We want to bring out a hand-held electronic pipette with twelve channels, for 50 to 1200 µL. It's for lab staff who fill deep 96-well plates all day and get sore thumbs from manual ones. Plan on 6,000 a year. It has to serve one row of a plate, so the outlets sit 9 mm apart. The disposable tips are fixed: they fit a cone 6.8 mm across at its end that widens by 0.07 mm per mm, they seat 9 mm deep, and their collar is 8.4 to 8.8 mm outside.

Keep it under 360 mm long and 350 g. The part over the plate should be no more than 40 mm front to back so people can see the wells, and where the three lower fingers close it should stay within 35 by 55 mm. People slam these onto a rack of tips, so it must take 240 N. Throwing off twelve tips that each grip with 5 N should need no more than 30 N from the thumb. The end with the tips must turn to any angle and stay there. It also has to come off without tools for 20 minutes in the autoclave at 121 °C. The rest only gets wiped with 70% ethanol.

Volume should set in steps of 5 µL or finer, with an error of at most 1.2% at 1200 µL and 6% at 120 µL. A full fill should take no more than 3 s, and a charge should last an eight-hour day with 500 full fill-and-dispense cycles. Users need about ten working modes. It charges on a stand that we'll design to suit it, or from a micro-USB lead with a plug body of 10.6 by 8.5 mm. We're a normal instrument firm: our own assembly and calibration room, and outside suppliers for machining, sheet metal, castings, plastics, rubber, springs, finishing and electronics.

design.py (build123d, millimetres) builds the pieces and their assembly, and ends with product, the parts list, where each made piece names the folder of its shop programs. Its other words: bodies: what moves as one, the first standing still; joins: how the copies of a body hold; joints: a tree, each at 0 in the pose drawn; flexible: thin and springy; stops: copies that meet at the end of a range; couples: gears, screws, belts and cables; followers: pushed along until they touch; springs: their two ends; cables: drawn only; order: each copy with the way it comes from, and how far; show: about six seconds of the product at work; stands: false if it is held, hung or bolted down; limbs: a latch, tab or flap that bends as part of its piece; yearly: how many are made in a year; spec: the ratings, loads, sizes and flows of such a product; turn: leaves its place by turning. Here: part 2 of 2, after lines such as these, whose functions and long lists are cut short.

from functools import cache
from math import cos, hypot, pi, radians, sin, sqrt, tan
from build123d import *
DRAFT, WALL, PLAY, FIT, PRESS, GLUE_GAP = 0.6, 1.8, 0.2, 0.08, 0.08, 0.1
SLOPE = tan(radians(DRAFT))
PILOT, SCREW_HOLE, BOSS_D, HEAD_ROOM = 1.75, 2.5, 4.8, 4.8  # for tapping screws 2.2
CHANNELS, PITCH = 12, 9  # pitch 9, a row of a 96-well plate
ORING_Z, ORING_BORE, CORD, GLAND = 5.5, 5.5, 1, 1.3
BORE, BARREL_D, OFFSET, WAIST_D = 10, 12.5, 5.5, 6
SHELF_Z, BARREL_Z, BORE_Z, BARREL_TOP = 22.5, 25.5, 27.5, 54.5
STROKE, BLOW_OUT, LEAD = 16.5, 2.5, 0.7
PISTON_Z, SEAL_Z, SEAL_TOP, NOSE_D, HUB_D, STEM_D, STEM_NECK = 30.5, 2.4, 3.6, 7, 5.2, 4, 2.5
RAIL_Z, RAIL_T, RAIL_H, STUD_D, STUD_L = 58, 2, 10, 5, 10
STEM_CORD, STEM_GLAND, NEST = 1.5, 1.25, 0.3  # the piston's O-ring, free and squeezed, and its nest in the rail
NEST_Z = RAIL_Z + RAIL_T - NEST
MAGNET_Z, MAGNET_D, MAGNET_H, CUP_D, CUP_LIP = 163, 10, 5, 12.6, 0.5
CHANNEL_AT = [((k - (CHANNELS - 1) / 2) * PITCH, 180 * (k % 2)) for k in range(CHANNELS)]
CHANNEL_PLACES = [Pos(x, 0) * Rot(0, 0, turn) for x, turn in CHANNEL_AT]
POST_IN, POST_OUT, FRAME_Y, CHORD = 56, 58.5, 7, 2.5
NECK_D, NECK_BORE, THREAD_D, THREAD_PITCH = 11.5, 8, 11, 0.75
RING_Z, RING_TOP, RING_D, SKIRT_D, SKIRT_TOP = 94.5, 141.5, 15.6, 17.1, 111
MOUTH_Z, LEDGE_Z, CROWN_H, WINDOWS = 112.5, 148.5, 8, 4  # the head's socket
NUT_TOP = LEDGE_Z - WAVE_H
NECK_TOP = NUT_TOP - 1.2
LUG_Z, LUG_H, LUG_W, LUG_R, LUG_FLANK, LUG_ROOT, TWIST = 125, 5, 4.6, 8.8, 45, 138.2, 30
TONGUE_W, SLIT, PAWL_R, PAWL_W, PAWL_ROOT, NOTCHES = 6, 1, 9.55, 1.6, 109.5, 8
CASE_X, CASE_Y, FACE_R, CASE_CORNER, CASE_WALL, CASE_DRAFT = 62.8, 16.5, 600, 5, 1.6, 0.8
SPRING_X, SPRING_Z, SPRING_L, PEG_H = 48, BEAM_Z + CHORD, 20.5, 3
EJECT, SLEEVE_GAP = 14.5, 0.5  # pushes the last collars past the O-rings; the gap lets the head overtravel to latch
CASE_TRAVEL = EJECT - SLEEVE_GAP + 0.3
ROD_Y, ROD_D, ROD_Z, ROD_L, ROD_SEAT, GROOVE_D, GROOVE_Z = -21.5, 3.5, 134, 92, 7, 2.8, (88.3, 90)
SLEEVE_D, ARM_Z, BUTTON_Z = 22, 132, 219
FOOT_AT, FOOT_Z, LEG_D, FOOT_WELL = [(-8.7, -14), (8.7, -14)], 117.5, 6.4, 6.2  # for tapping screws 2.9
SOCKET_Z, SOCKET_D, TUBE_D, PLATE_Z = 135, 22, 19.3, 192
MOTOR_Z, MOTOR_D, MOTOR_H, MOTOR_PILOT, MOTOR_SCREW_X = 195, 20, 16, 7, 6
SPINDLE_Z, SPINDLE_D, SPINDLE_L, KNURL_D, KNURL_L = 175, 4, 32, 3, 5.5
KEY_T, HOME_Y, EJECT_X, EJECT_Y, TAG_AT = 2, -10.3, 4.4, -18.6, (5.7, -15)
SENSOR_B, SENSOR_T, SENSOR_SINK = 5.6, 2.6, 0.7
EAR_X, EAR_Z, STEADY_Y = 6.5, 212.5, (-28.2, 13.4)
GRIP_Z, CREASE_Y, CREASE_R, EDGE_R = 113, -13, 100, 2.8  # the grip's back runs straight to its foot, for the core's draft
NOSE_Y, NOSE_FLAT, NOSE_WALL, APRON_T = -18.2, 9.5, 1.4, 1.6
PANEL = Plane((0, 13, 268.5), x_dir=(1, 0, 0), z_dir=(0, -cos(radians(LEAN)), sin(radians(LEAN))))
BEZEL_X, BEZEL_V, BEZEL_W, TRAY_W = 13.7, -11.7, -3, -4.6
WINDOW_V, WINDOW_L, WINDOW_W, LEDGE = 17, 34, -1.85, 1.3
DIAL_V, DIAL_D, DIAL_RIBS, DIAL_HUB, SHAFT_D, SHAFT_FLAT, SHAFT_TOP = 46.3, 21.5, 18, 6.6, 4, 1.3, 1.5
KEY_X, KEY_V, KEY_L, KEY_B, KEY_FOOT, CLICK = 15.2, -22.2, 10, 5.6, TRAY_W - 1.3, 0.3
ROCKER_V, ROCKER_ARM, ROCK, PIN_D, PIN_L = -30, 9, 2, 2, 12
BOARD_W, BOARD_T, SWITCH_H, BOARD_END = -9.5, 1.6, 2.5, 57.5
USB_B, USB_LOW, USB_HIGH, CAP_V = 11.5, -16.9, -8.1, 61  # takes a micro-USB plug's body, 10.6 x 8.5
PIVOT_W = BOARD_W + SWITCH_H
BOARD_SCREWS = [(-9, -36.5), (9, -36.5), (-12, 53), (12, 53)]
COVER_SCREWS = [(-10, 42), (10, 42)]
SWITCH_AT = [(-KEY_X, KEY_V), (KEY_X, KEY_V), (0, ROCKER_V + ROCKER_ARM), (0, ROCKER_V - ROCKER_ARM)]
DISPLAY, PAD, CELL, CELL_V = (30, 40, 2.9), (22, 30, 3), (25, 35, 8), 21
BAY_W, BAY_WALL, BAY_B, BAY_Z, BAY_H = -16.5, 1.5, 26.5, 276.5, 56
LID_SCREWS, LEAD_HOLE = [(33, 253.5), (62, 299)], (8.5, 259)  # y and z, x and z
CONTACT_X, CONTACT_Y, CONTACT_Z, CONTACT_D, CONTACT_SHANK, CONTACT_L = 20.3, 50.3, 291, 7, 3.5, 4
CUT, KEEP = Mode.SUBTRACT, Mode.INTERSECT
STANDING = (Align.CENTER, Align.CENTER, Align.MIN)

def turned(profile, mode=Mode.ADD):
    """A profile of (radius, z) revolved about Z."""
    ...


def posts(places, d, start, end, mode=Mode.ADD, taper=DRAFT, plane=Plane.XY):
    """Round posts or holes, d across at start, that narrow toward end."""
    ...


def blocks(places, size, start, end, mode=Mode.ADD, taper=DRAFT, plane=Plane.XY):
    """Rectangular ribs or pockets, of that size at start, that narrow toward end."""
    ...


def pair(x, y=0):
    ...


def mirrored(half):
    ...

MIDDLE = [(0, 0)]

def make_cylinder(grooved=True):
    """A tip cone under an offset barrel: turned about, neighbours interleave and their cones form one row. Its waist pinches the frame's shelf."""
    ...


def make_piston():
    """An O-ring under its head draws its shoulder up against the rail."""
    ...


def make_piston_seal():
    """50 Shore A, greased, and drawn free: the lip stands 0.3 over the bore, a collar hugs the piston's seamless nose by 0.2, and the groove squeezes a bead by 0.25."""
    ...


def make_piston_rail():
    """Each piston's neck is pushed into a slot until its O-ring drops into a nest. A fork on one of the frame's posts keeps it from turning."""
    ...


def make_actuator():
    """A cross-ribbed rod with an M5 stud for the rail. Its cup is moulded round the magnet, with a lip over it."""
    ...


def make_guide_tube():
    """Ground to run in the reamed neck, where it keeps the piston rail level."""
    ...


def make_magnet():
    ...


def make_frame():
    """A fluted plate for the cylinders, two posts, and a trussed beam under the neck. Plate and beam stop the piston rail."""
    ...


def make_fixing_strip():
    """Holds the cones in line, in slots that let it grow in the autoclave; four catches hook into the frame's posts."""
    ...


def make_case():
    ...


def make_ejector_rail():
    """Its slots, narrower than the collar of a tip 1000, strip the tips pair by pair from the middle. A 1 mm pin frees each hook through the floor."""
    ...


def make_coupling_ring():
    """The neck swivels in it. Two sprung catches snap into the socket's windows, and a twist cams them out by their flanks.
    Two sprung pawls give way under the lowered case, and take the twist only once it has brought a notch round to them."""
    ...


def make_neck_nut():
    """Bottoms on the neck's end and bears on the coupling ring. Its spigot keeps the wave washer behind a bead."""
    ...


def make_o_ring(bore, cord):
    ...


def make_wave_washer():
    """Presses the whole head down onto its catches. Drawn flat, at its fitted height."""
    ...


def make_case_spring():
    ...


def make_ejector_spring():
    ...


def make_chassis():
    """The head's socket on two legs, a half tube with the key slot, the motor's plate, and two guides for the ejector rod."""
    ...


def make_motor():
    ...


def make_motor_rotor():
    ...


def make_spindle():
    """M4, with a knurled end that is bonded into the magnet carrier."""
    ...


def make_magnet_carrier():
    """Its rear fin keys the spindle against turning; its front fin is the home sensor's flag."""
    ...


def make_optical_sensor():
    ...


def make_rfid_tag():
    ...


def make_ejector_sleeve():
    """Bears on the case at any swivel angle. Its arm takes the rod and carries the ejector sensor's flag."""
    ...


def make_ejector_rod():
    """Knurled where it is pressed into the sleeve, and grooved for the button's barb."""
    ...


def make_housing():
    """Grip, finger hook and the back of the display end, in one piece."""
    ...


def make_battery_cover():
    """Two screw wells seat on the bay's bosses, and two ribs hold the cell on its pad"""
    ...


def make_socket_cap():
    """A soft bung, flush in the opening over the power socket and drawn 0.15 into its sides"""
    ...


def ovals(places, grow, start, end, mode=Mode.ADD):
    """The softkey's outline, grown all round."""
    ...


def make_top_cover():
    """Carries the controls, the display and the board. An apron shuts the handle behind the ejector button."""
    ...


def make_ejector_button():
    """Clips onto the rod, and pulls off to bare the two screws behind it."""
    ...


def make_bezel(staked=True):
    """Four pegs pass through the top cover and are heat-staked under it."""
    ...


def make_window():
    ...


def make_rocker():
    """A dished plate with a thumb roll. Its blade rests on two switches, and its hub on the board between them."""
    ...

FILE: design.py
def make_rocker_pin():
    with BuildPart() as pin:
        Cylinder(PIN_D / 2, PIN_L, align=STANDING)
    return pin.part


def make_softkey():
    """Rests on its switch. Two tabs, 0.3 clear of the cover, keep it in."""
    with BuildPart() as key:
        ovals(MIDDLE, 0, KEY_FOOT, 0.3)
        fillet(key.faces().sort_by(Axis.Z)[-1].edges(), 0.9)
        blocks(MIDDLE, (2.5, KEY_L + 2.4), KEY_FOOT, KEY_FOOT + 1)
        ovals(MIDDLE, -1.1, KEY_FOOT, -1.2, CUT)
        posts(MIDDLE, 1.8, -1.2, PIVOT_W)
    return key.part


def d_shaft(d, start, end, mode=Mode.ADD):
    with BuildSketch(Plane.XY.offset(start)) as section:
        Circle(d / 2)
        with Locations((0, SHAFT_FLAT + d - SHAFT_D / 2)):
            Rectangle(d, d, mode=CUT)
    extrude(section.sketch, end - start, mode=mode)


def make_dial():
    rim = DIAL_D / 2
    with BuildPart() as flute:
        with BuildSketch(Plane.XY.offset(5)):
            with Locations((rim + 0.2, 0)):
                Circle(1.2)
        extrude(amount=-5, taper=3)
        with Locations((rim - 1.5, 0, 3.3)):
            Cone(0.25, 1.3, 5, rotation=(0, 100, 0))
    with BuildPart() as dial:
        with BuildSketch(Plane.XZ):
            with BuildLine():
                dome = TangentArc((0, 3.8), (rim - 0.5, 2.7), tangent=(1, 0))
                Polyline(dome @ 1, (rim, 0.3), (rim - 2.2, 0.3), (rim - 2.5, 1.3), (DIAL_HUB / 2, 1.8), (DIAL_HUB / 2 - 0.1, TRAY_W), (0, TRAY_W), dome @ 0)
            make_face()
        revolve()
        with PolarLocations(0, DIAL_RIBS, 180 / DIAL_RIBS):
            add(flute.part, mode=CUT)
        d_shaft(SHAFT_D - PRESS / 2, TRAY_W, SHAFT_TOP, CUT)
        blocks([(0, SHAFT_FLAT)], (0.6, 0.3), SHAFT_TOP, TRAY_W + 1, taper=0)  # crush rib
    return dial.part


CONTACT_PROFILE = [(0, 2 - CONTACT_L), (0.6, 2 - CONTACT_L), (0.65, -CONTACT_L), (CONTACT_SHANK / 2 - 0.3, -CONTACT_L), (CONTACT_SHANK / 2, 0.5 - CONTACT_L),
                   (CONTACT_SHANK / 2, 0), (CONTACT_D / 2, 0), (CONTACT_D / 2, 1), (CONTACT_D / 2 - 0.6, 1.6), (1.5, 1.6), (0.8, 1), (0, 1)]


def make_charging_contact():
    """Its lead is soldered into the cup on the bench and threaded through the housing; the lead's crimp goes into the plug afterwards."""
    with BuildPart() as contact:
        turned(CONTACT_PROFILE)
    return contact.part


# Electrics

BOARD_OUTLINE = mirrored([(12.5, -43), (17.8, -26), (17.8, 35), (16, BOARD_END)])
TAIL_V, TAIL_SLOT = -8, (5.5, 1.4)  # the display's tail passes to its socket on the back


def make_board():
    with BuildPart() as board:
        with BuildSketch():
            Polygon(*BOARD_OUTLINE, align=None)
            with Locations(*BOARD_SCREWS):
                Circle(SCREW_HOLE / 2, mode=CUT)
            with Locations(*COVER_SCREWS):
                Circle(BOSS_D / 2 + PLAY, mode=CUT)
            with Locations((0, TAIL_V)):
                SlotCenterToCenter(*TAIL_SLOT, mode=CUT)
        extrude(amount=BOARD_T)
    return board.part


def make_block(size):
    """The display and the cell."""
    with BuildPart() as block:
        Box(*size, align=STANDING)
    return block.part


def make_foam_pad():
    with BuildPart() as pad:
        with BuildSketch():
            RectangleRounded(*PAD[:2], 2)
        extrude(amount=PAD[2])
    return pad.part


def make_switch():
    with BuildPart() as switch:
        Box(3.2, 4.2, 1.8, align=STANDING)
        posts(MIDDLE, 2.3, 1.8, 1 - CLICK, CUT, taper=0)
    return switch.part


def make_switch_button():
    with BuildPart() as button:
        posts(MIDDLE, 2.2, 1, SWITCH_H, taper=0)
    return button.part


def make_encoder():
    with BuildPart() as encoder:
        Box(11, 11, 4.3, align=STANDING)
        posts(MIDDLE, SHAFT_D + 0.1, 4.3, 1, CUT, taper=0)
    return encoder.part


def make_encoder_shaft():
    with BuildPart() as shaft:
        posts(MIDDLE, SHAFT_D, 1, 4.6, taper=0)
        d_shaft(SHAFT_D, 4.6, SHAFT_TOP - BOARD_W)
    return shaft.part


def make_screw(d, length):
    """A pan-head screw."""
    head = d / 2 + 1
    with BuildPart() as screw:
        turned([(0, -length), (0.3 * d, -length), (d / 2, 0.4 * d - length), (d / 2, 0), (head, 0), (head, 0.4 * d), (0.65 * head, 0.8 * d), (0, 0.8 * d)])
    return screw.part


def panel(x, v, w):
    return tuple(PANEL.from_local_coords((x, v, w)))


if __name__ == "__main__":
    cylinder, piston, seal = make_cylinder(), make_piston(), make_piston_seal()
    cone_ring, stem_ring = make_o_ring(ORING_BORE, CORD), make_o_ring(STEM_NECK, STEM_CORD)
    magnet, case_spring, contact, pad = make_magnet(), make_case_spring(), make_charging_contact(), make_foam_pad()
    softkey, switch, switch_button, sensor = make_softkey(), make_switch(), make_switch_button(), make_optical_sensor()
    screw, long_screw, motor_screw = make_screw(2.2, 6.5), make_screw(2.9, 13), make_screw(2, 6)
    deck, flip = PANEL.location, Rot(180, 0, 0)
    assembly = Compound(children=[
        make_housing(),  # Housing-1
        deck * make_top_cover(),  # Top cover-1
        make_battery_cover(),  # Battery cover-1
        deck * make_socket_cap(),  # Socket cap-1
        make_chassis(),  # Chassis-1
        Pos(0, 0, MOTOR_Z) * make_motor(),  # Motor-1
        Pos(0, 0, MOTOR_Z) * make_motor_rotor(),  # Motor rotor-1
        Pos(0, 0, SPINDLE_Z) * make_spindle(),  # Spindle-1
        Pos(0, 0, MAGNET_Z) * make_magnet_carrier(),  # Magnet carrier-1
        *[Pos(0, 0, z) * magnet for z in (MAGNET_Z + GLUE_GAP, MAGNET_Z - CUP_LIP - MAGNET_H)],  # Magnet
        Pos(0, HOME_Y, LEDGE_Z + CHORD - SENSOR_SINK) * sensor,  # Optical sensor-1
        Pos(EJECT_X, EJECT_Y, LEDGE_Z + SENSOR_SINK) * flip * sensor,  # Optical sensor-2
        Pos(*TAG_AT, LEDGE_Z + CHORD + SLOPE * TAG_AT[1]) * make_rfid_tag(),  # RFID tag-1
        make_ejector_button(),  # Ejector button-1
        Pos(0, ROD_Y, ROD_Z) * make_ejector_rod(),  # Ejector rod-1
        Pos(0, ROD_Y, MOTOR_Z) * make_ejector_spring(),  # Ejector spring-1
        make_ejector_sleeve(),  # Ejector sleeve-1
        deck * make_bezel(),  # Bezel-1
        deck * make_window(),  # Window-1
        deck * make_rocker(),  # Rocker-1
        deck * Pos(-PIN_L / 2, ROCKER_V, PIVOT_W) * Rot(0, 90, 0) * make_rocker_pin(),  # Rocker pin-1
        *[deck * Pos(x, v) * softkey for x, v in pair(KEY_X, KEY_V)],  # Softkey
        deck * Pos(0, DIAL_V) * make_dial(),  # Dial-1
        deck * Pos(0, 0, BOARD_W - BOARD_T) * make_board(),  # Board-1
        *[deck * Pos(x, v, BOARD_W) * switch for x, v in SWITCH_AT[:2]],  # Switch
        *[deck * Pos(x, v, BOARD_W) * switch_button for x, v in SWITCH_AT[:2]],  # Switch button
        *[deck * Pos(x, v, BOARD_W) * switch for x, v in SWITCH_AT[2:]],  # Rocker switch
        *[deck * Pos(x, v, BOARD_W) * switch_button for x, v in SWITCH_AT[2:]],  # Rocker switch button
        deck * Pos(0, DIAL_V, BOARD_W) * make_encoder(),  # Encoder-1
        deck * Pos(0, DIAL_V, BOARD_W) * make_encoder_shaft(),  # Encoder shaft-1
        deck * Pos(0, WINDOW_V, TRAY_W - DISPLAY[2]) * make_block(DISPLAY),  # Display-1
        deck * Pos(0, CELL_V, BAY_W - 2 - CELL[2]) * make_block(CELL),  # Cell-1
        *[deck * Pos(0, v, w) * pad for v, w in ((WINDOW_V, BOARD_W), (CELL_V, BAY_W - PAD[2]))],  # Foam pad
        *[Pos(side * CONTACT_X, CONTACT_Y, CONTACT_Z) * Rot(0, side * 90, 0) * contact for side in (-1, 1)],  # Charging contact
        *[deck * Pos(x, v, BOARD_W - BOARD_T) * flip * screw for x, v in BOARD_SCREWS],  # Board screw
        *[deck * Pos(x, v, BAY_W) * flip * screw for x, v in COVER_SCREWS],  # Cover screw
        *[Pos(x, NOSE_Y, z) * Rot(90, 0, 0) * screw for x, z in pair(EAR_X, EAR_Z)],  # Cover screw
        *[Pos(0, y + 1.5, z) * Rot(-90, 0, 0) * screw for y, z in LID_SCREWS],  # Cover screw
        *[Pos(x, y, FOOT_Z - 2) * flip * long_screw for x, y in FOOT_AT],  # Chassis screw
        *[Pos(x, y, PLATE_Z) * flip * motor_screw for x, y in pair(MOTOR_SCREW_X)],  # Motor screw
        make_frame(),  # Frame-1
        make_coupling_ring(),  # Coupling ring-1
        make_neck_nut(),  # Neck nut-1
        Pos(0, 0, NUT_TOP) * make_wave_washer(),  # Wave washer-1
        Pos(0, 0, RAIL_Z + RAIL_H) * make_actuator(),  # Actuator-1
        Pos(0, 0, RAIL_Z + RAIL_H) * make_guide_tube(),  # Guide tube-1
        Pos(0, 0, RAIL_Z) * make_piston_rail(),  # Piston rail-1
        *[place * cylinder for place in CHANNEL_PLACES],  # Cylinder
        *[place * Pos(0, 0, ORING_Z) * cone_ring for place in CHANNEL_PLACES],  # Cone O-ring
        *[place * Pos(0, OFFSET, PISTON_Z) * piston for place in CHANNEL_PLACES],  # Piston
        *[place * Pos(0, OFFSET, PISTON_Z) * seal for place in CHANNEL_PLACES],  # Piston seal
        *[place * Pos(0, OFFSET, NEST_Z + STEM_GLAND / 2) * stem_ring for place in CHANNEL_PLACES],  # Stem O-ring
        make_fixing_strip(),  # Fixing strip-1
        *[Pos(x, y, SPRING_Z) * case_spring for x, y in pair(SPRING_X)],  # Case spring
        make_case(),  # Case-1
        make_ejector_rail(),  # Ejector rail-1
    ])


def copies(name, first, last):
    return [f"{name}-{k}" for k in range(first, last + 1)]


def each(name):
    return copies(name, 1, CHANNELS)


def put(what, way=None, travel=30, **more):
    return {"put": [what] if isinstance(what, str) else what, **({"from": way, "travel": travel} if way else {}), **more}


def joint(name, kind, on, moves, at, axis, span=None, **more):
    return {"name": name, "type": kind, "on": on, "moves": moves, "at": at, "axis": axis, **({"range": span} if span else {}), **more}


def tongues(name, tip, root, angle):
    """A limb of the coupling ring at its front and another at its back."""
    half = (TONGUE_W + SLIT) / 2
    return [{"name": f"{face} {name}", "of": "Coupling ring-1", "box": [[-half, side * 7.5 - 2.5, tip - SLIT / 2], [half, side * 7.5 + 2.5, root - 0.1]],
             "at": (0, side * 8, root), "axis": (-side, 0, 0), "range": [0, angle]} for face, side in (("front", -1), ("back", 1))]


def act(name, moved, grip, at, by, curve):
    return {"act": name, "joint": moved, "from": curve[0][0], "to": curve[-1][0], "grip": grip, "at": at, "hold": "Housing-1", "by": by, "curve": curve, "source": "worked"}


def lead(d, colour, *points):
    return {"d": d, "finish": f"{colour} plastic", "through": [["handle", point, way] for point, way in points]}


UP, DOWN, FRONT, BACK, RIGHT, LEFT = (0, 0, 1), (0, 0, -1), (0, -1, 0), (0, 1, 0), (1, 0, 0), (-1, 0, 0)
OUT, IN, UPHILL, DOWNHILL = (tuple(v) for v in (PANEL.z_dir, -PANEL.z_dir, PANEL.y_dir, -PANEL.y_dir))
WHITE, SILVER, BLACK = "#eeeeec plastic", "#b4b9c0 paint", "black plastic"
UNDER_BOARD = BOARD_W - BOARD_T
PLUG_AT = {"motor": (0, -28), "home": (-10.5, -23), "ejector": (10.5, -23), "cell": (LEAD_HOLE[0] + 1.75, -2), "contacts": (0, 33), "display": (0, 1)}

MADE = {
    "Housing": ("PP", WHITE), "Top cover": ("PP", WHITE), "Battery cover": ("PP", WHITE), "Ejector button": ("PP", WHITE),
    "Case": ("PP", WHITE), "Ejector rail": ("PP", WHITE), "Fixing strip": ("PEI", BLACK), "Ejector sleeve": ("acetal (POM)", "#8a9096 plastic"),
    "Bezel": ("PC", SILVER), "Dial": ("PC", SILVER), "Window": ("PC", "clear"), "Rocker": ("PC", "#84c44c plastic"), "Softkey": ("PC", "#1f4080 plastic"),
    "Chassis": ("PPS-GF40", BLACK), "Frame": ("PPS-GF40", BLACK), "Actuator": ("PPS-GF40", BLACK), "Magnet carrier": ("PEI", "#c89040 plastic"),
    "Cylinder": ("PVDF", BLACK), "Piston": ("PEI", "#c89040 plastic"), "Piston rail": ("PPS-GF40", BLACK), "Coupling ring": ("PEI", "grey plastic"),
    "Neck nut": ("PPS-GF40", BLACK), "Guide tube": ("stainless steel 304", "stainless steel"), "Socket cap": ("silicone", "#eeeeec rubber"),
    "Piston seal": ("rubber EPDM", "black rubber"), "Foam pad": ("foam", "dark grey foam"), "Board": ("FR4", "green plastic"),
    "Spindle": ("stainless steel 304", "stainless steel"), "Ejector rod": ("stainless steel 304", "stainless steel"), "Charging contact": ("brass C260", "gold"),
    "Case spring": ("stainless spring steel 301", "stainless steel"), "Ejector spring": ("stainless spring steel 301", "stainless steel"),
}
MOTOR = "unipolar linear stepper motor 20 x 16, 3.7 V 1.6 W, 48 steps, M4 rotor nut, 12 N mm"
SWITCH, ROCKER_SWITCH = "tactile switch 4.2 x 3.2 x 2.5, 2.6 N", "tactile switch 4.2 x 3.2 x 2.5, 5 N"
ENCODER = "absolute rotary encoder 11 x 11, 4-bit Gray code, 12 detents, 10 N mm"


def thread(male, d, pitch, start, end, x=0):
    return {"male": male, "d": d, "pitch": pitch, "from": [x, 0, start], "to": [x, 0, end]}


PIECES = {name: {"folder": name.lower().replace(" ", "_"), "material": material, "finish": finish} for name, (material, finish) in MADE.items()}
PIECES["Bezel"]["set"] = True
PIECES["Spindle"]["threads"] = [thread(True, SPINDLE_D, LEAD, 0, SPINDLE_L)]
PIECES["Actuator"]["threads"] = [thread(True, STUD_D, 0.8, 0, -STUD_L)]
PIECES["Frame"]["threads"] = [thread(True, THREAD_D, THREAD_PITCH, RING_TOP, NECK_TOP)]
PIECES["Neck nut"]["threads"] = [thread(False, THREAD_D, THREAD_PITCH, RING_TOP, NECK_TOP)]
PIECES["Piston rail"]["threads"] = [thread(False, STUD_D, 0.8, RAIL_H, 0)]

product = {
    "name": "Electronic 12-channel pipette, 50 to 1200 µL",
    "yearly": 6000,
    "stands": False,
    "pieces": {
        **PIECES,
        "Motor": {"bought": MOTOR, "finish": "zinc steel", "material": "steel", "grams": 24, "threads": [thread(False, 2, 0.4, 0, 4, x) for x, _ in pair(MOTOR_SCREW_X)]},
        "Motor rotor": {"bought": MOTOR, "finish": "bronze", "material": "bronze", "grams": 4, "threads": [thread(False, SPINDLE_D, LEAD, 1, MOTOR_H - 1)]},
        "Magnet": {"bought": "disc magnet 10 x 5, NdFeB N42SH (150 C), epoxy coated", "finish": BLACK, "material": "NdFeB", "grams": 2.9},  # 0.6 apart, the pair holds 23 N
        "Optical sensor": {"bought": "slotted optical sensor, 3 mm gap, 3.3 V, with three-core lead", "finish": BLACK, "material": "PC", "grams": 0.3},
        "RFID tag": {"bought": "passive RFID disc tag 5 x 1", "finish": BLACK, "material": "epoxy", "grams": 0.1},
        "Switch": {"bought": SWITCH, "finish": "stainless steel", "grams": 0.1},
        "Switch button": {"bought": SWITCH, "finish": BLACK, "grams": 0.01},
        "Rocker switch": {"bought": ROCKER_SWITCH, "finish": "stainless steel", "grams": 0.1},
        "Rocker switch button": {"bought": ROCKER_SWITCH, "finish": BLACK, "grams": 0.01},
        "Encoder": {"bought": ENCODER, "finish": "zinc steel", "grams": 1},
        "Encoder shaft": {"bought": ENCODER, "finish": BLACK, "grams": 0.2},
        "Display": {"bought": "colour TFT display 30 x 40, SPI, 3.3 V 0.1 W, with flex tail", "finish": BLACK, "material": "glass", "grams": 6},
        "Cell": {"bought": "lithium-polymer cell 802535, 3.7 V 700 mAh, with protection circuit, thermistor and plug", "finish": "aluminium", "grams": 14},
        "Cone O-ring": {"bought": "ORING 5.5x1", "material": "silicone", "finish": "#c8202c rubber"},
        "Stem O-ring": {"bought": "ORING 2.5x1.5", "material": "silicone"},
        "Wave washer": {"bought": "gap-type wave washer 11.4 x 15 x 0.25, stainless, 1.6 high free, 25 N at 0.8", "finish": "stainless steel",
                        "material": "stainless spring steel 301", "grams": 0.15, "flexible": True},
        "Rocker pin": {"bought": "ISO2338 2x12"},
        "Board screw": {"bought": "TAPPING 2.2x6.5"},
        "Cover screw": {"bought": "TAPPING 2.2x6.5"},
        "Chassis screw": {"bought": "TAPPING 2.9x13"},
        "Motor screw": {"bought": "ISO7045 M2x6"},
    },
    "bodies": {
        "handle": ["Housing-1"],
        "rotor": ["Motor rotor-1"],
        "spindle": ["Spindle-1", "Magnet carrier-1", "Magnet-1"],
        "ejector": ["Ejector button-1", "Ejector rod-1", "Ejector sleeve-1"],
        "rocker": ["Rocker-1", "Rocker pin-1"],
        "left key": ["Softkey-1", "Switch button-1"], "right key": ["Softkey-2", "Switch button-2"],  # a key only rests on its switch's button
        "fill switch": ["Rocker switch button-1"], "dispense switch": ["Rocker switch button-2"],
        "dial": ["Dial-1", "Encoder shaft-1"],
        "cap": ["Socket cap-1"],
        "coupling": ["Coupling ring-1"],
        "head": ["Frame-1", *copies("Case spring", 1, 2), "Fixing strip-1", "Neck nut-1", "Wave washer-1", *each("Cylinder"), *each("Cone O-ring")],
        "pistons": ["Piston rail-1", "Actuator-1", "Guide tube-1", "Magnet-2", *each("Piston"), *each("Piston seal"), *each("Stem O-ring")],
        "case": ["Case-1", "Ejector rail-1"],
    },
    "joins": [
        ["Spindle-1", "Magnet carrier-1", "glue"], ["Magnet-1", "Magnet carrier-1", "glue"], ["Actuator-1", "Magnet-2", "overmould"], ["Guide tube-1", "Actuator-1", "glue"],
        ["Actuator-1", "Piston rail-1", "glue"], ["Neck nut-1", "Frame-1", "glue"], *[[part, "Motor-1", "glue"] for part in copies("Motor screw", 1, 2)],  # screwed, with thread locker
        ["Ejector button-1", "Ejector rod-1", "snap"], ["Ejector rod-1", "Ejector sleeve-1", "press"],
        *[[part, "Chassis-1", "glue"] for part in ["RFID tag-1", *copies("Optical sensor", 1, 2)]],
        ["Bezel-1", "Top cover-1", "stake"], ["Window-1", "Bezel-1", "glue"], ["Rocker pin-1", "Rocker-1", "glue"], ["Dial-1", "Encoder shaft-1", "press"],
        *[[part, "Board-1", "solder"] for part in ["Encoder-1", *copies("Switch", 1, 2), *copies("Rocker switch", 1, 2)]],
        *[[part, "Housing-1", "press"] for part in copies("Charging contact", 1, 2)],
        *[[part, "Piston rail-1", "snap"] for part in each("Piston")],
        ["Foam pad-1", "Display-1", "glue"], ["Foam pad-2", "Cell-1", "glue"], ["Fixing strip-1", "Frame-1", "snap"], ["Ejector rail-1", "Case-1", "snap"],
    ],
    "joints": [
        joint("motor", "hinge", "handle", "rotor", (0, 0, MOTOR_Z), DOWN, [-360 * BLOW_OUT / LEAD, 360 * STROKE / LEAD]),
        joint("spindle", "slide", "handle", "spindle", (0, 0, SPINDLE_Z), UP, [-BLOW_OUT, STROKE]),
        joint("ejector", "slide", "handle", "ejector", (0, ROD_Y, PLATE_Z), DOWN, [0, EJECT]),
        joint("rocker", "hinge", "handle", "rocker", panel(0, ROCKER_V, PIVOT_W), LEFT, [-ROCK, ROCK]),  # with its pin's play it swings 3.2 degrees
        *[joint(name, "slide", "handle", name, panel(*at, PIVOT_W), IN, [0, CLICK])
          for name, at in zip(("left key", "right key", "fill switch", "dispense switch"), SWITCH_AT)],
        joint("dial", "hinge", "handle", "dial", panel(0, DIAL_V, 0), OUT, holds_by=["Encoder-1", "Encoder shaft-1"]),
        joint("cap", "slide", "handle", "cap", panel(0, CAP_V, USB_HIGH), UPHILL, [0, 10], loose=True),
        joint("bayonet", "turn-slide", "handle", "coupling", (0, 0, LUG_Z), DOWN, {"turn": [-TWIST, TWIST], "slide": [0, 55]},
              after={"ejector": EJECT, "bayonet.turn": -TWIST}, comes_out=True, lifted=True, holds_by="hand"),  # locked, the catches hold it; only unlocked does the hand carry it
        joint("swivel", "hinge", "coupling", "head", (0, 0, RING_TOP), UP, holds_by=["Neck nut-1", "Coupling ring-1"]),
        joint("pistons", "slide", "head", "pistons", (0, 0, RING_Z), UP, [-BLOW_OUT, STROKE]),
        joint("case", "slide", "head", "case", (0, 0, RING_Z), DOWN, [0, CASE_TRAVEL]),
    ],
    "limbs": [*tongues("catch", LUG_Z, LUG_ROOT, 4.2), *tongues("pawl", RING_Z, PAWL_ROOT, 4.2)],
    "stops": [
        {"joint": "pistons", "at": -BLOW_OUT, "between": ["Piston rail-1", "Frame-1"]}, {"joint": "pistons", "at": STROKE, "between": ["Piston rail-1", "Frame-1"]},
        {"joint": "case", "at": 0, "between": ["Ejector rail-1", "Fixing strip-1"]}, {"joint": "ejector", "at": 0, "between": ["Ejector sleeve-1", "Chassis-1"]},
        {"joint": "ejector", "at": EJECT, "between": ["Ejector sleeve-1", "Housing-1"]}, {"joint": "case", "at": CASE_TRAVEL, "between": ["Case-1", "Frame-1"]},
    ],
    "couples": [{"follows": "spindle", "drive": "motor", "ratio": LEAD / 360, "between": ["Spindle-1", "Motor rotor-1"]}],
    "followers": [
        {"joint": "pistons", "between": ["Actuator-1", "Magnet carrier-1"], "toward": 1},  # drawn up by the magnets' pull, not by a spring
        {"joint": "case", "between": ["Case-1", "Ejector sleeve-1"], "toward": -1},
        *[{"joint": f"{face} {name}", "between": [f"{face} {name}", other], "toward": -1}
          for name, other in (("catch", "Chassis-1"), ("pawl", "Case-1")) for face in ("front", "back")],
        {"joint": "fill switch", "between": ["Rocker switch button-1", "Rocker-1"], "toward": -1},
        {"joint": "dispense switch", "between": ["Rocker switch button-2", "Rocker-1"], "toward": -1},
    ],
    "springs": [
        {"copy": "Ejector spring-1", "from": ["handle", (0, ROD_Y, MOTOR_Z)], "to": ["ejector", (0, ROD_Y, BUTTON_Z)]},
        *[{"copy": f"Case spring-{k}", "from": ["head", (x, y, SPRING_Z)], "to": ["case", (x, y, SPRING_Z + SPRING_L)]} for k, (x, y) in enumerate(pair(SPRING_X), 1)],
    ],
    "cables": [
        *[lead(0.7, colour, ((x, 7, MOTOR_Z + MOTOR_H), UP), ((x, 8, 224), UP), (panel(x, PLUG_AT["motor"][1], UNDER_BOARD - 1), UPHILL))
          for x, colour in enumerate(("red", "black", "brown", "orange", "yellow"), -2)],
        *[lead(1.2, "grey", ((x + side * SENSOR_B / 2, y, z), (side, 0, 0)), ((side * 11.3, -12, LEDGE_Z + 6), UP), ((side * 11.5, -11, MOTOR_Z + 3), UP),
               ((side * 11.5, 9, 223), UPHILL), (panel(*PLUG_AT[name], UNDER_BOARD - 1), UPHILL))
          for name, side, x, y, z in (("home", -1, 0, HOME_Y, LEDGE_Z + CHORD + 1), ("ejector", 1, EJECT_X, EJECT_Y, LEDGE_Z - 1))],
        *[lead(0.8, colour, (panel(2 + k, CELL_V - CELL[1] / 2, BAY_W - 7), DOWNHILL), (panel(LEAD_HOLE[0], PLUG_AT["cell"][1] + 2 * k, BAY_W - 3), OUT),
               (panel(LEAD_HOLE[0], PLUG_AT["cell"][1] + 2 * k, UNDER_BOARD - 1), OUT)) for k, colour in enumerate(("black", "white", "red"), -1)],
        *[lead(1, colour, ((side * (CONTACT_X - CONTACT_L), CONTACT_Y, CONTACT_Z), OUT), (panel(side * 14, 36, UNDER_BOARD - 2.2), (-side, 0, 0)),
               (panel(side * 0.5, PLUG_AT["contacts"][1], UNDER_BOARD - 1), DOWNHILL)) for side, colour in ((-1, "black"), (1, "red"))],
        lead(1, "orange", (panel(0, WINDOW_V - DISPLAY[1] / 2, BOARD_W + 2.2), DOWNHILL), (panel(0, TAIL_V, BOARD_W - BOARD_T / 2), IN),
             (panel(0, PLUG_AT["display"][1] - 4, UNDER_BOARD - 1), UPHILL)),
    ],
    "order": [
        *[{"group": f"piston {k}", "steps": [put(f"Piston-{k}"), put(f"Piston seal-{k}", DOWN, 6), put(f"Stem O-ring-{k}", UP, 5)]} for k in range(1, CHANNELS + 1)],
        *[{"group": f"channel {k}", "steps": [put(f"Cylinder-{k}"), put(f"Cone O-ring-{k}", DOWN, 8), put(f"@piston {k}", UP)]} for k in range(1, CHANNELS + 1)],
        {"group": "actuator", "steps": [put("Magnet-2"), put("Actuator-1", DOWN), put("Guide tube-1", DOWN, 100)]},
        {"group": "head", "steps": [
            put("Frame-1"), put("Coupling ring-1", UP, 75), put("Neck nut-1", UP), put("Wave washer-1", UP),
            put("Piston rail-1", path=[(-1.85, 0, 0), (0, -30, 0)]), put("@actuator", UP, 100),
            *[put(f"@channel {k}", BACK if k % 2 else FRONT) for k in range(1, CHANNELS + 1)],
            put("Fixing strip-1", DOWN, 40), put(copies("Case spring", 1, 2), UP), put("Case-1", UP, 150), put("Ejector rail-1", DOWN)]},
        {"group": "drive", "steps": [
            put("Chassis-1"), put(["Motor-1", "Motor rotor-1"], UP), put(copies("Motor screw", 1, 2), DOWN, 12),
            put(["Optical sensor-1", "RFID tag-1"], FRONT), put("Optical sensor-2", FRONT), put("Magnet carrier-1", FRONT, 40), put("Magnet-1", DOWN, 60),
            put("Spindle-1", UP, 50), put("Ejector sleeve-1", DOWN, 40), put("Ejector rod-1", UP, 90)]},
        {"group": "controls", "steps": [
            put("Board-1"), *[put([f"{name}-{k}", f"{name} button-{k}"], OUT) for name in ("Switch", "Rocker switch") for k in (1, 2)],
            put(["Encoder-1", "Encoder shaft-1"], OUT)]},
        {"group": "panel", "steps": [
            put("Top cover-1"), put("Bezel-1", OUT), put("Window-1", OUT), put("Rocker-1", OUT),
            put("Rocker pin-1", path=[(8.2, 0, 0), tuple(PANEL.z_dir * -20)]), put(copies("Softkey", 1, 2), IN), put("Display-1", IN), put("Foam pad-1", IN),
            put("@controls", IN), put(copies("Board screw", 1, 4), IN), put("Dial-1", OUT)]},
        put("Housing-1"), put("Charging contact-1", LEFT), put("Charging contact-2", RIGHT), put("@drive", UP, 210), put(copies("Chassis screw", 1, 2), DOWN),
        put("@panel", OUT, 60, aside={part: (0, 0, -EJECT) for part in ("Ejector rod-1", "Ejector sleeve-1")}),
        put(copies("Cover screw", 1, 2), IN), put(copies("Cover screw", 3, 4), FRONT),
        put("Ejector spring-1", UP, 50), put("Ejector button-1", UP, 50),
        put("Foam pad-2", BACK, 50), put("Cell-1", BACK, 50), put("Battery cover-1", BACK, 50), put(copies("Cover screw", 5, 6), BACK), put("Socket cap-1", UPHILL, 10),
        put("@head", DOWN, 60),
    ],
    "show": [
        {"move": {"dial": 60}, "seconds": 0.6},
        {"move": {"rocker": ROCK, "motor": 360 * 1200 / (pi * BORE**2 / 4) / LEAD}, "seconds": 1.8},
        {"move": {"rocker": -ROCK, "motor": -360 * BLOW_OUT / LEAD}, "seconds": 2},
        {"move": {"rocker": 0, "swivel": 45}, "seconds": 0.7},
        {"move": {"ejector": EJECT}, "seconds": 0.7}, {"move": {"ejector": 0, "motor": 0}, "seconds": 0.7},
        {"move": {"swivel": 0}, "seconds": 0.7},
    ],
    "spec": {
        "mates": [["Cylinder-1", "tip cone 1000"], ["Cylinder-1", "pitch 9"]],
        "wetted": ["Cylinder-1", "Cone O-ring-1", "Piston-1", "Piston seal-1"], "meets": ["water", "ethanol", "autoclave"], "range_c": [5, 121],  # only the head is autoclaved
        "volts": 3.7, "watts": 1.7, "grams": 370,
        "flows": [{"of": "air", "bar": 0.05, "in": (CHANNEL_AT[0][0], 0, 1), "out": (CHANNEL_AT[0][0], OFFSET, BORE_Z + 1)}],
        "work": [{"drive": "motor", "by": "motor", "out": "pistons", "travel": STROKE + BLOW_OUT, "newtons": 10, "rated": 12},
                 {"drive": "ejector", "by": "finger", "out": "case", "travel": EJECT - SLEEVE_GAP, "newtons": 19}],
        "loads": [{"on": "Frame-1", "newtons": 240, "way": UP, "at": (0, 0, SHELF_Z)}, {"joint": "ejector", "newtons": 45}],

        "acts": [
            act("knob detent", "dial", "Dial-1", panel(DIAL_D / 2, DIAL_V, 1.5), ["Encoder-1"], [[0, 0], [8, 10], [15, 0], [22, -6], [30, 0]]),
            act("key press", "right key", "Softkey-2", panel(KEY_X, KEY_V, 0.3), ["Switch-2"], [[0, 0], [0.15, 2.6], [0.25, 1.5], [CLICK, 3]]),
            act("swivel the head", "swivel", "Case-1", (CASE_X - 1, 0, RAIL_Z), ["Wave washer-1", ["Neck nut-1", "Coupling ring-1"]], [[0, 0], [2, 120], [6, 105], [90, 105]]),
            {"act": "tip on", "mate": "tip 1000", "grip": "Housing-1", "at": (CHANNEL_AT[0][0], 0, ORING_Z), "by": ["Cone O-ring-1", "Cylinder-1"],
             "from": 0, "to": 9, "curve": [[0, 0], [5, 0.2], [6, 1.5], [8.5, 2.5], [9, 5]], "source": "worked, for one channel"},
            act("key press, rocker up to fill", "rocker", "Rocker-1", panel(0, ROCKER_V + 11, 1.5), ["Rocker switch-1"], [[0, 0], [1, 4.1], [1.6, 2.4], [ROCK, 4.5]]),
            act("key press, rocker down to dispense", "rocker", "Rocker-1", panel(0, ROCKER_V - 8, 8), ["Rocker switch-2"], [[0, 0], [-1, 3], [-1.6, 1.8], [-ROCK, 3.3]]),
            act("tip eject", "ejector", "Ejector button-1", (0, -29, 225.5), ["Ejector spring-1", *copies("Case spring", 1, 2), "grip of twelve tips"],
                [[0, 1.5], [SLEEVE_GAP, 4.8], [2.8, 6], [2.9, 16], [4.2, 11], [4.3, 21], [5.6, 15], [5.7, 25], [7, 15.5], [7.1, 25.5],
                 [8.4, 16], [8.5, 26], [9.8, 17], [9.9, 27], [11, 18], [13, 13.5], [EJECT, 12.5]]),
            act("twist the head free", "bayonet.turn", "Case-1", (CASE_X - 1, 0, RAIL_Z), [["Coupling ring-1", "Chassis-1"], "Wave washer-1"],
                [[0, 0], [-1, 90], [-7, 400], [-10, 90], [-TWIST, 90]]),  # N mm, from where the pawls have found their notches
            act("pull the head off", "bayonet.slide", "Case-1", (CASE_X - 1, 0, RAIL_Z), [*copies("Magnet", 1, 2), *zip(each("Piston seal"), each("Cylinder")), "grease"],
                [[EJECT, 5], [STROKE, 5], [STROKE + 0.2, 23], [25, 0]]),  # the gripped case leaves the sleeve once its springs have run out
            act("pick the socket cap out", "cap", "Socket cap-1", panel(0, CAP_V, USB_HIGH - 2), [["Socket cap-1", "Housing-1"], ["Socket cap-1", "Top cover-1"]],
                [[0, 0], [0.5, 7], [2, 4], [3, 0], [10, 0]]),
            {"act": "lift", "grip": "Housing-1", "at": (0, CREASE_Y, MAGNET_Z), "from": 0, "to": 50, "by": ["weight"], "curve": [[0, 3.6], [50, 3.6]], "source": "worked"},
        ],
    },
}
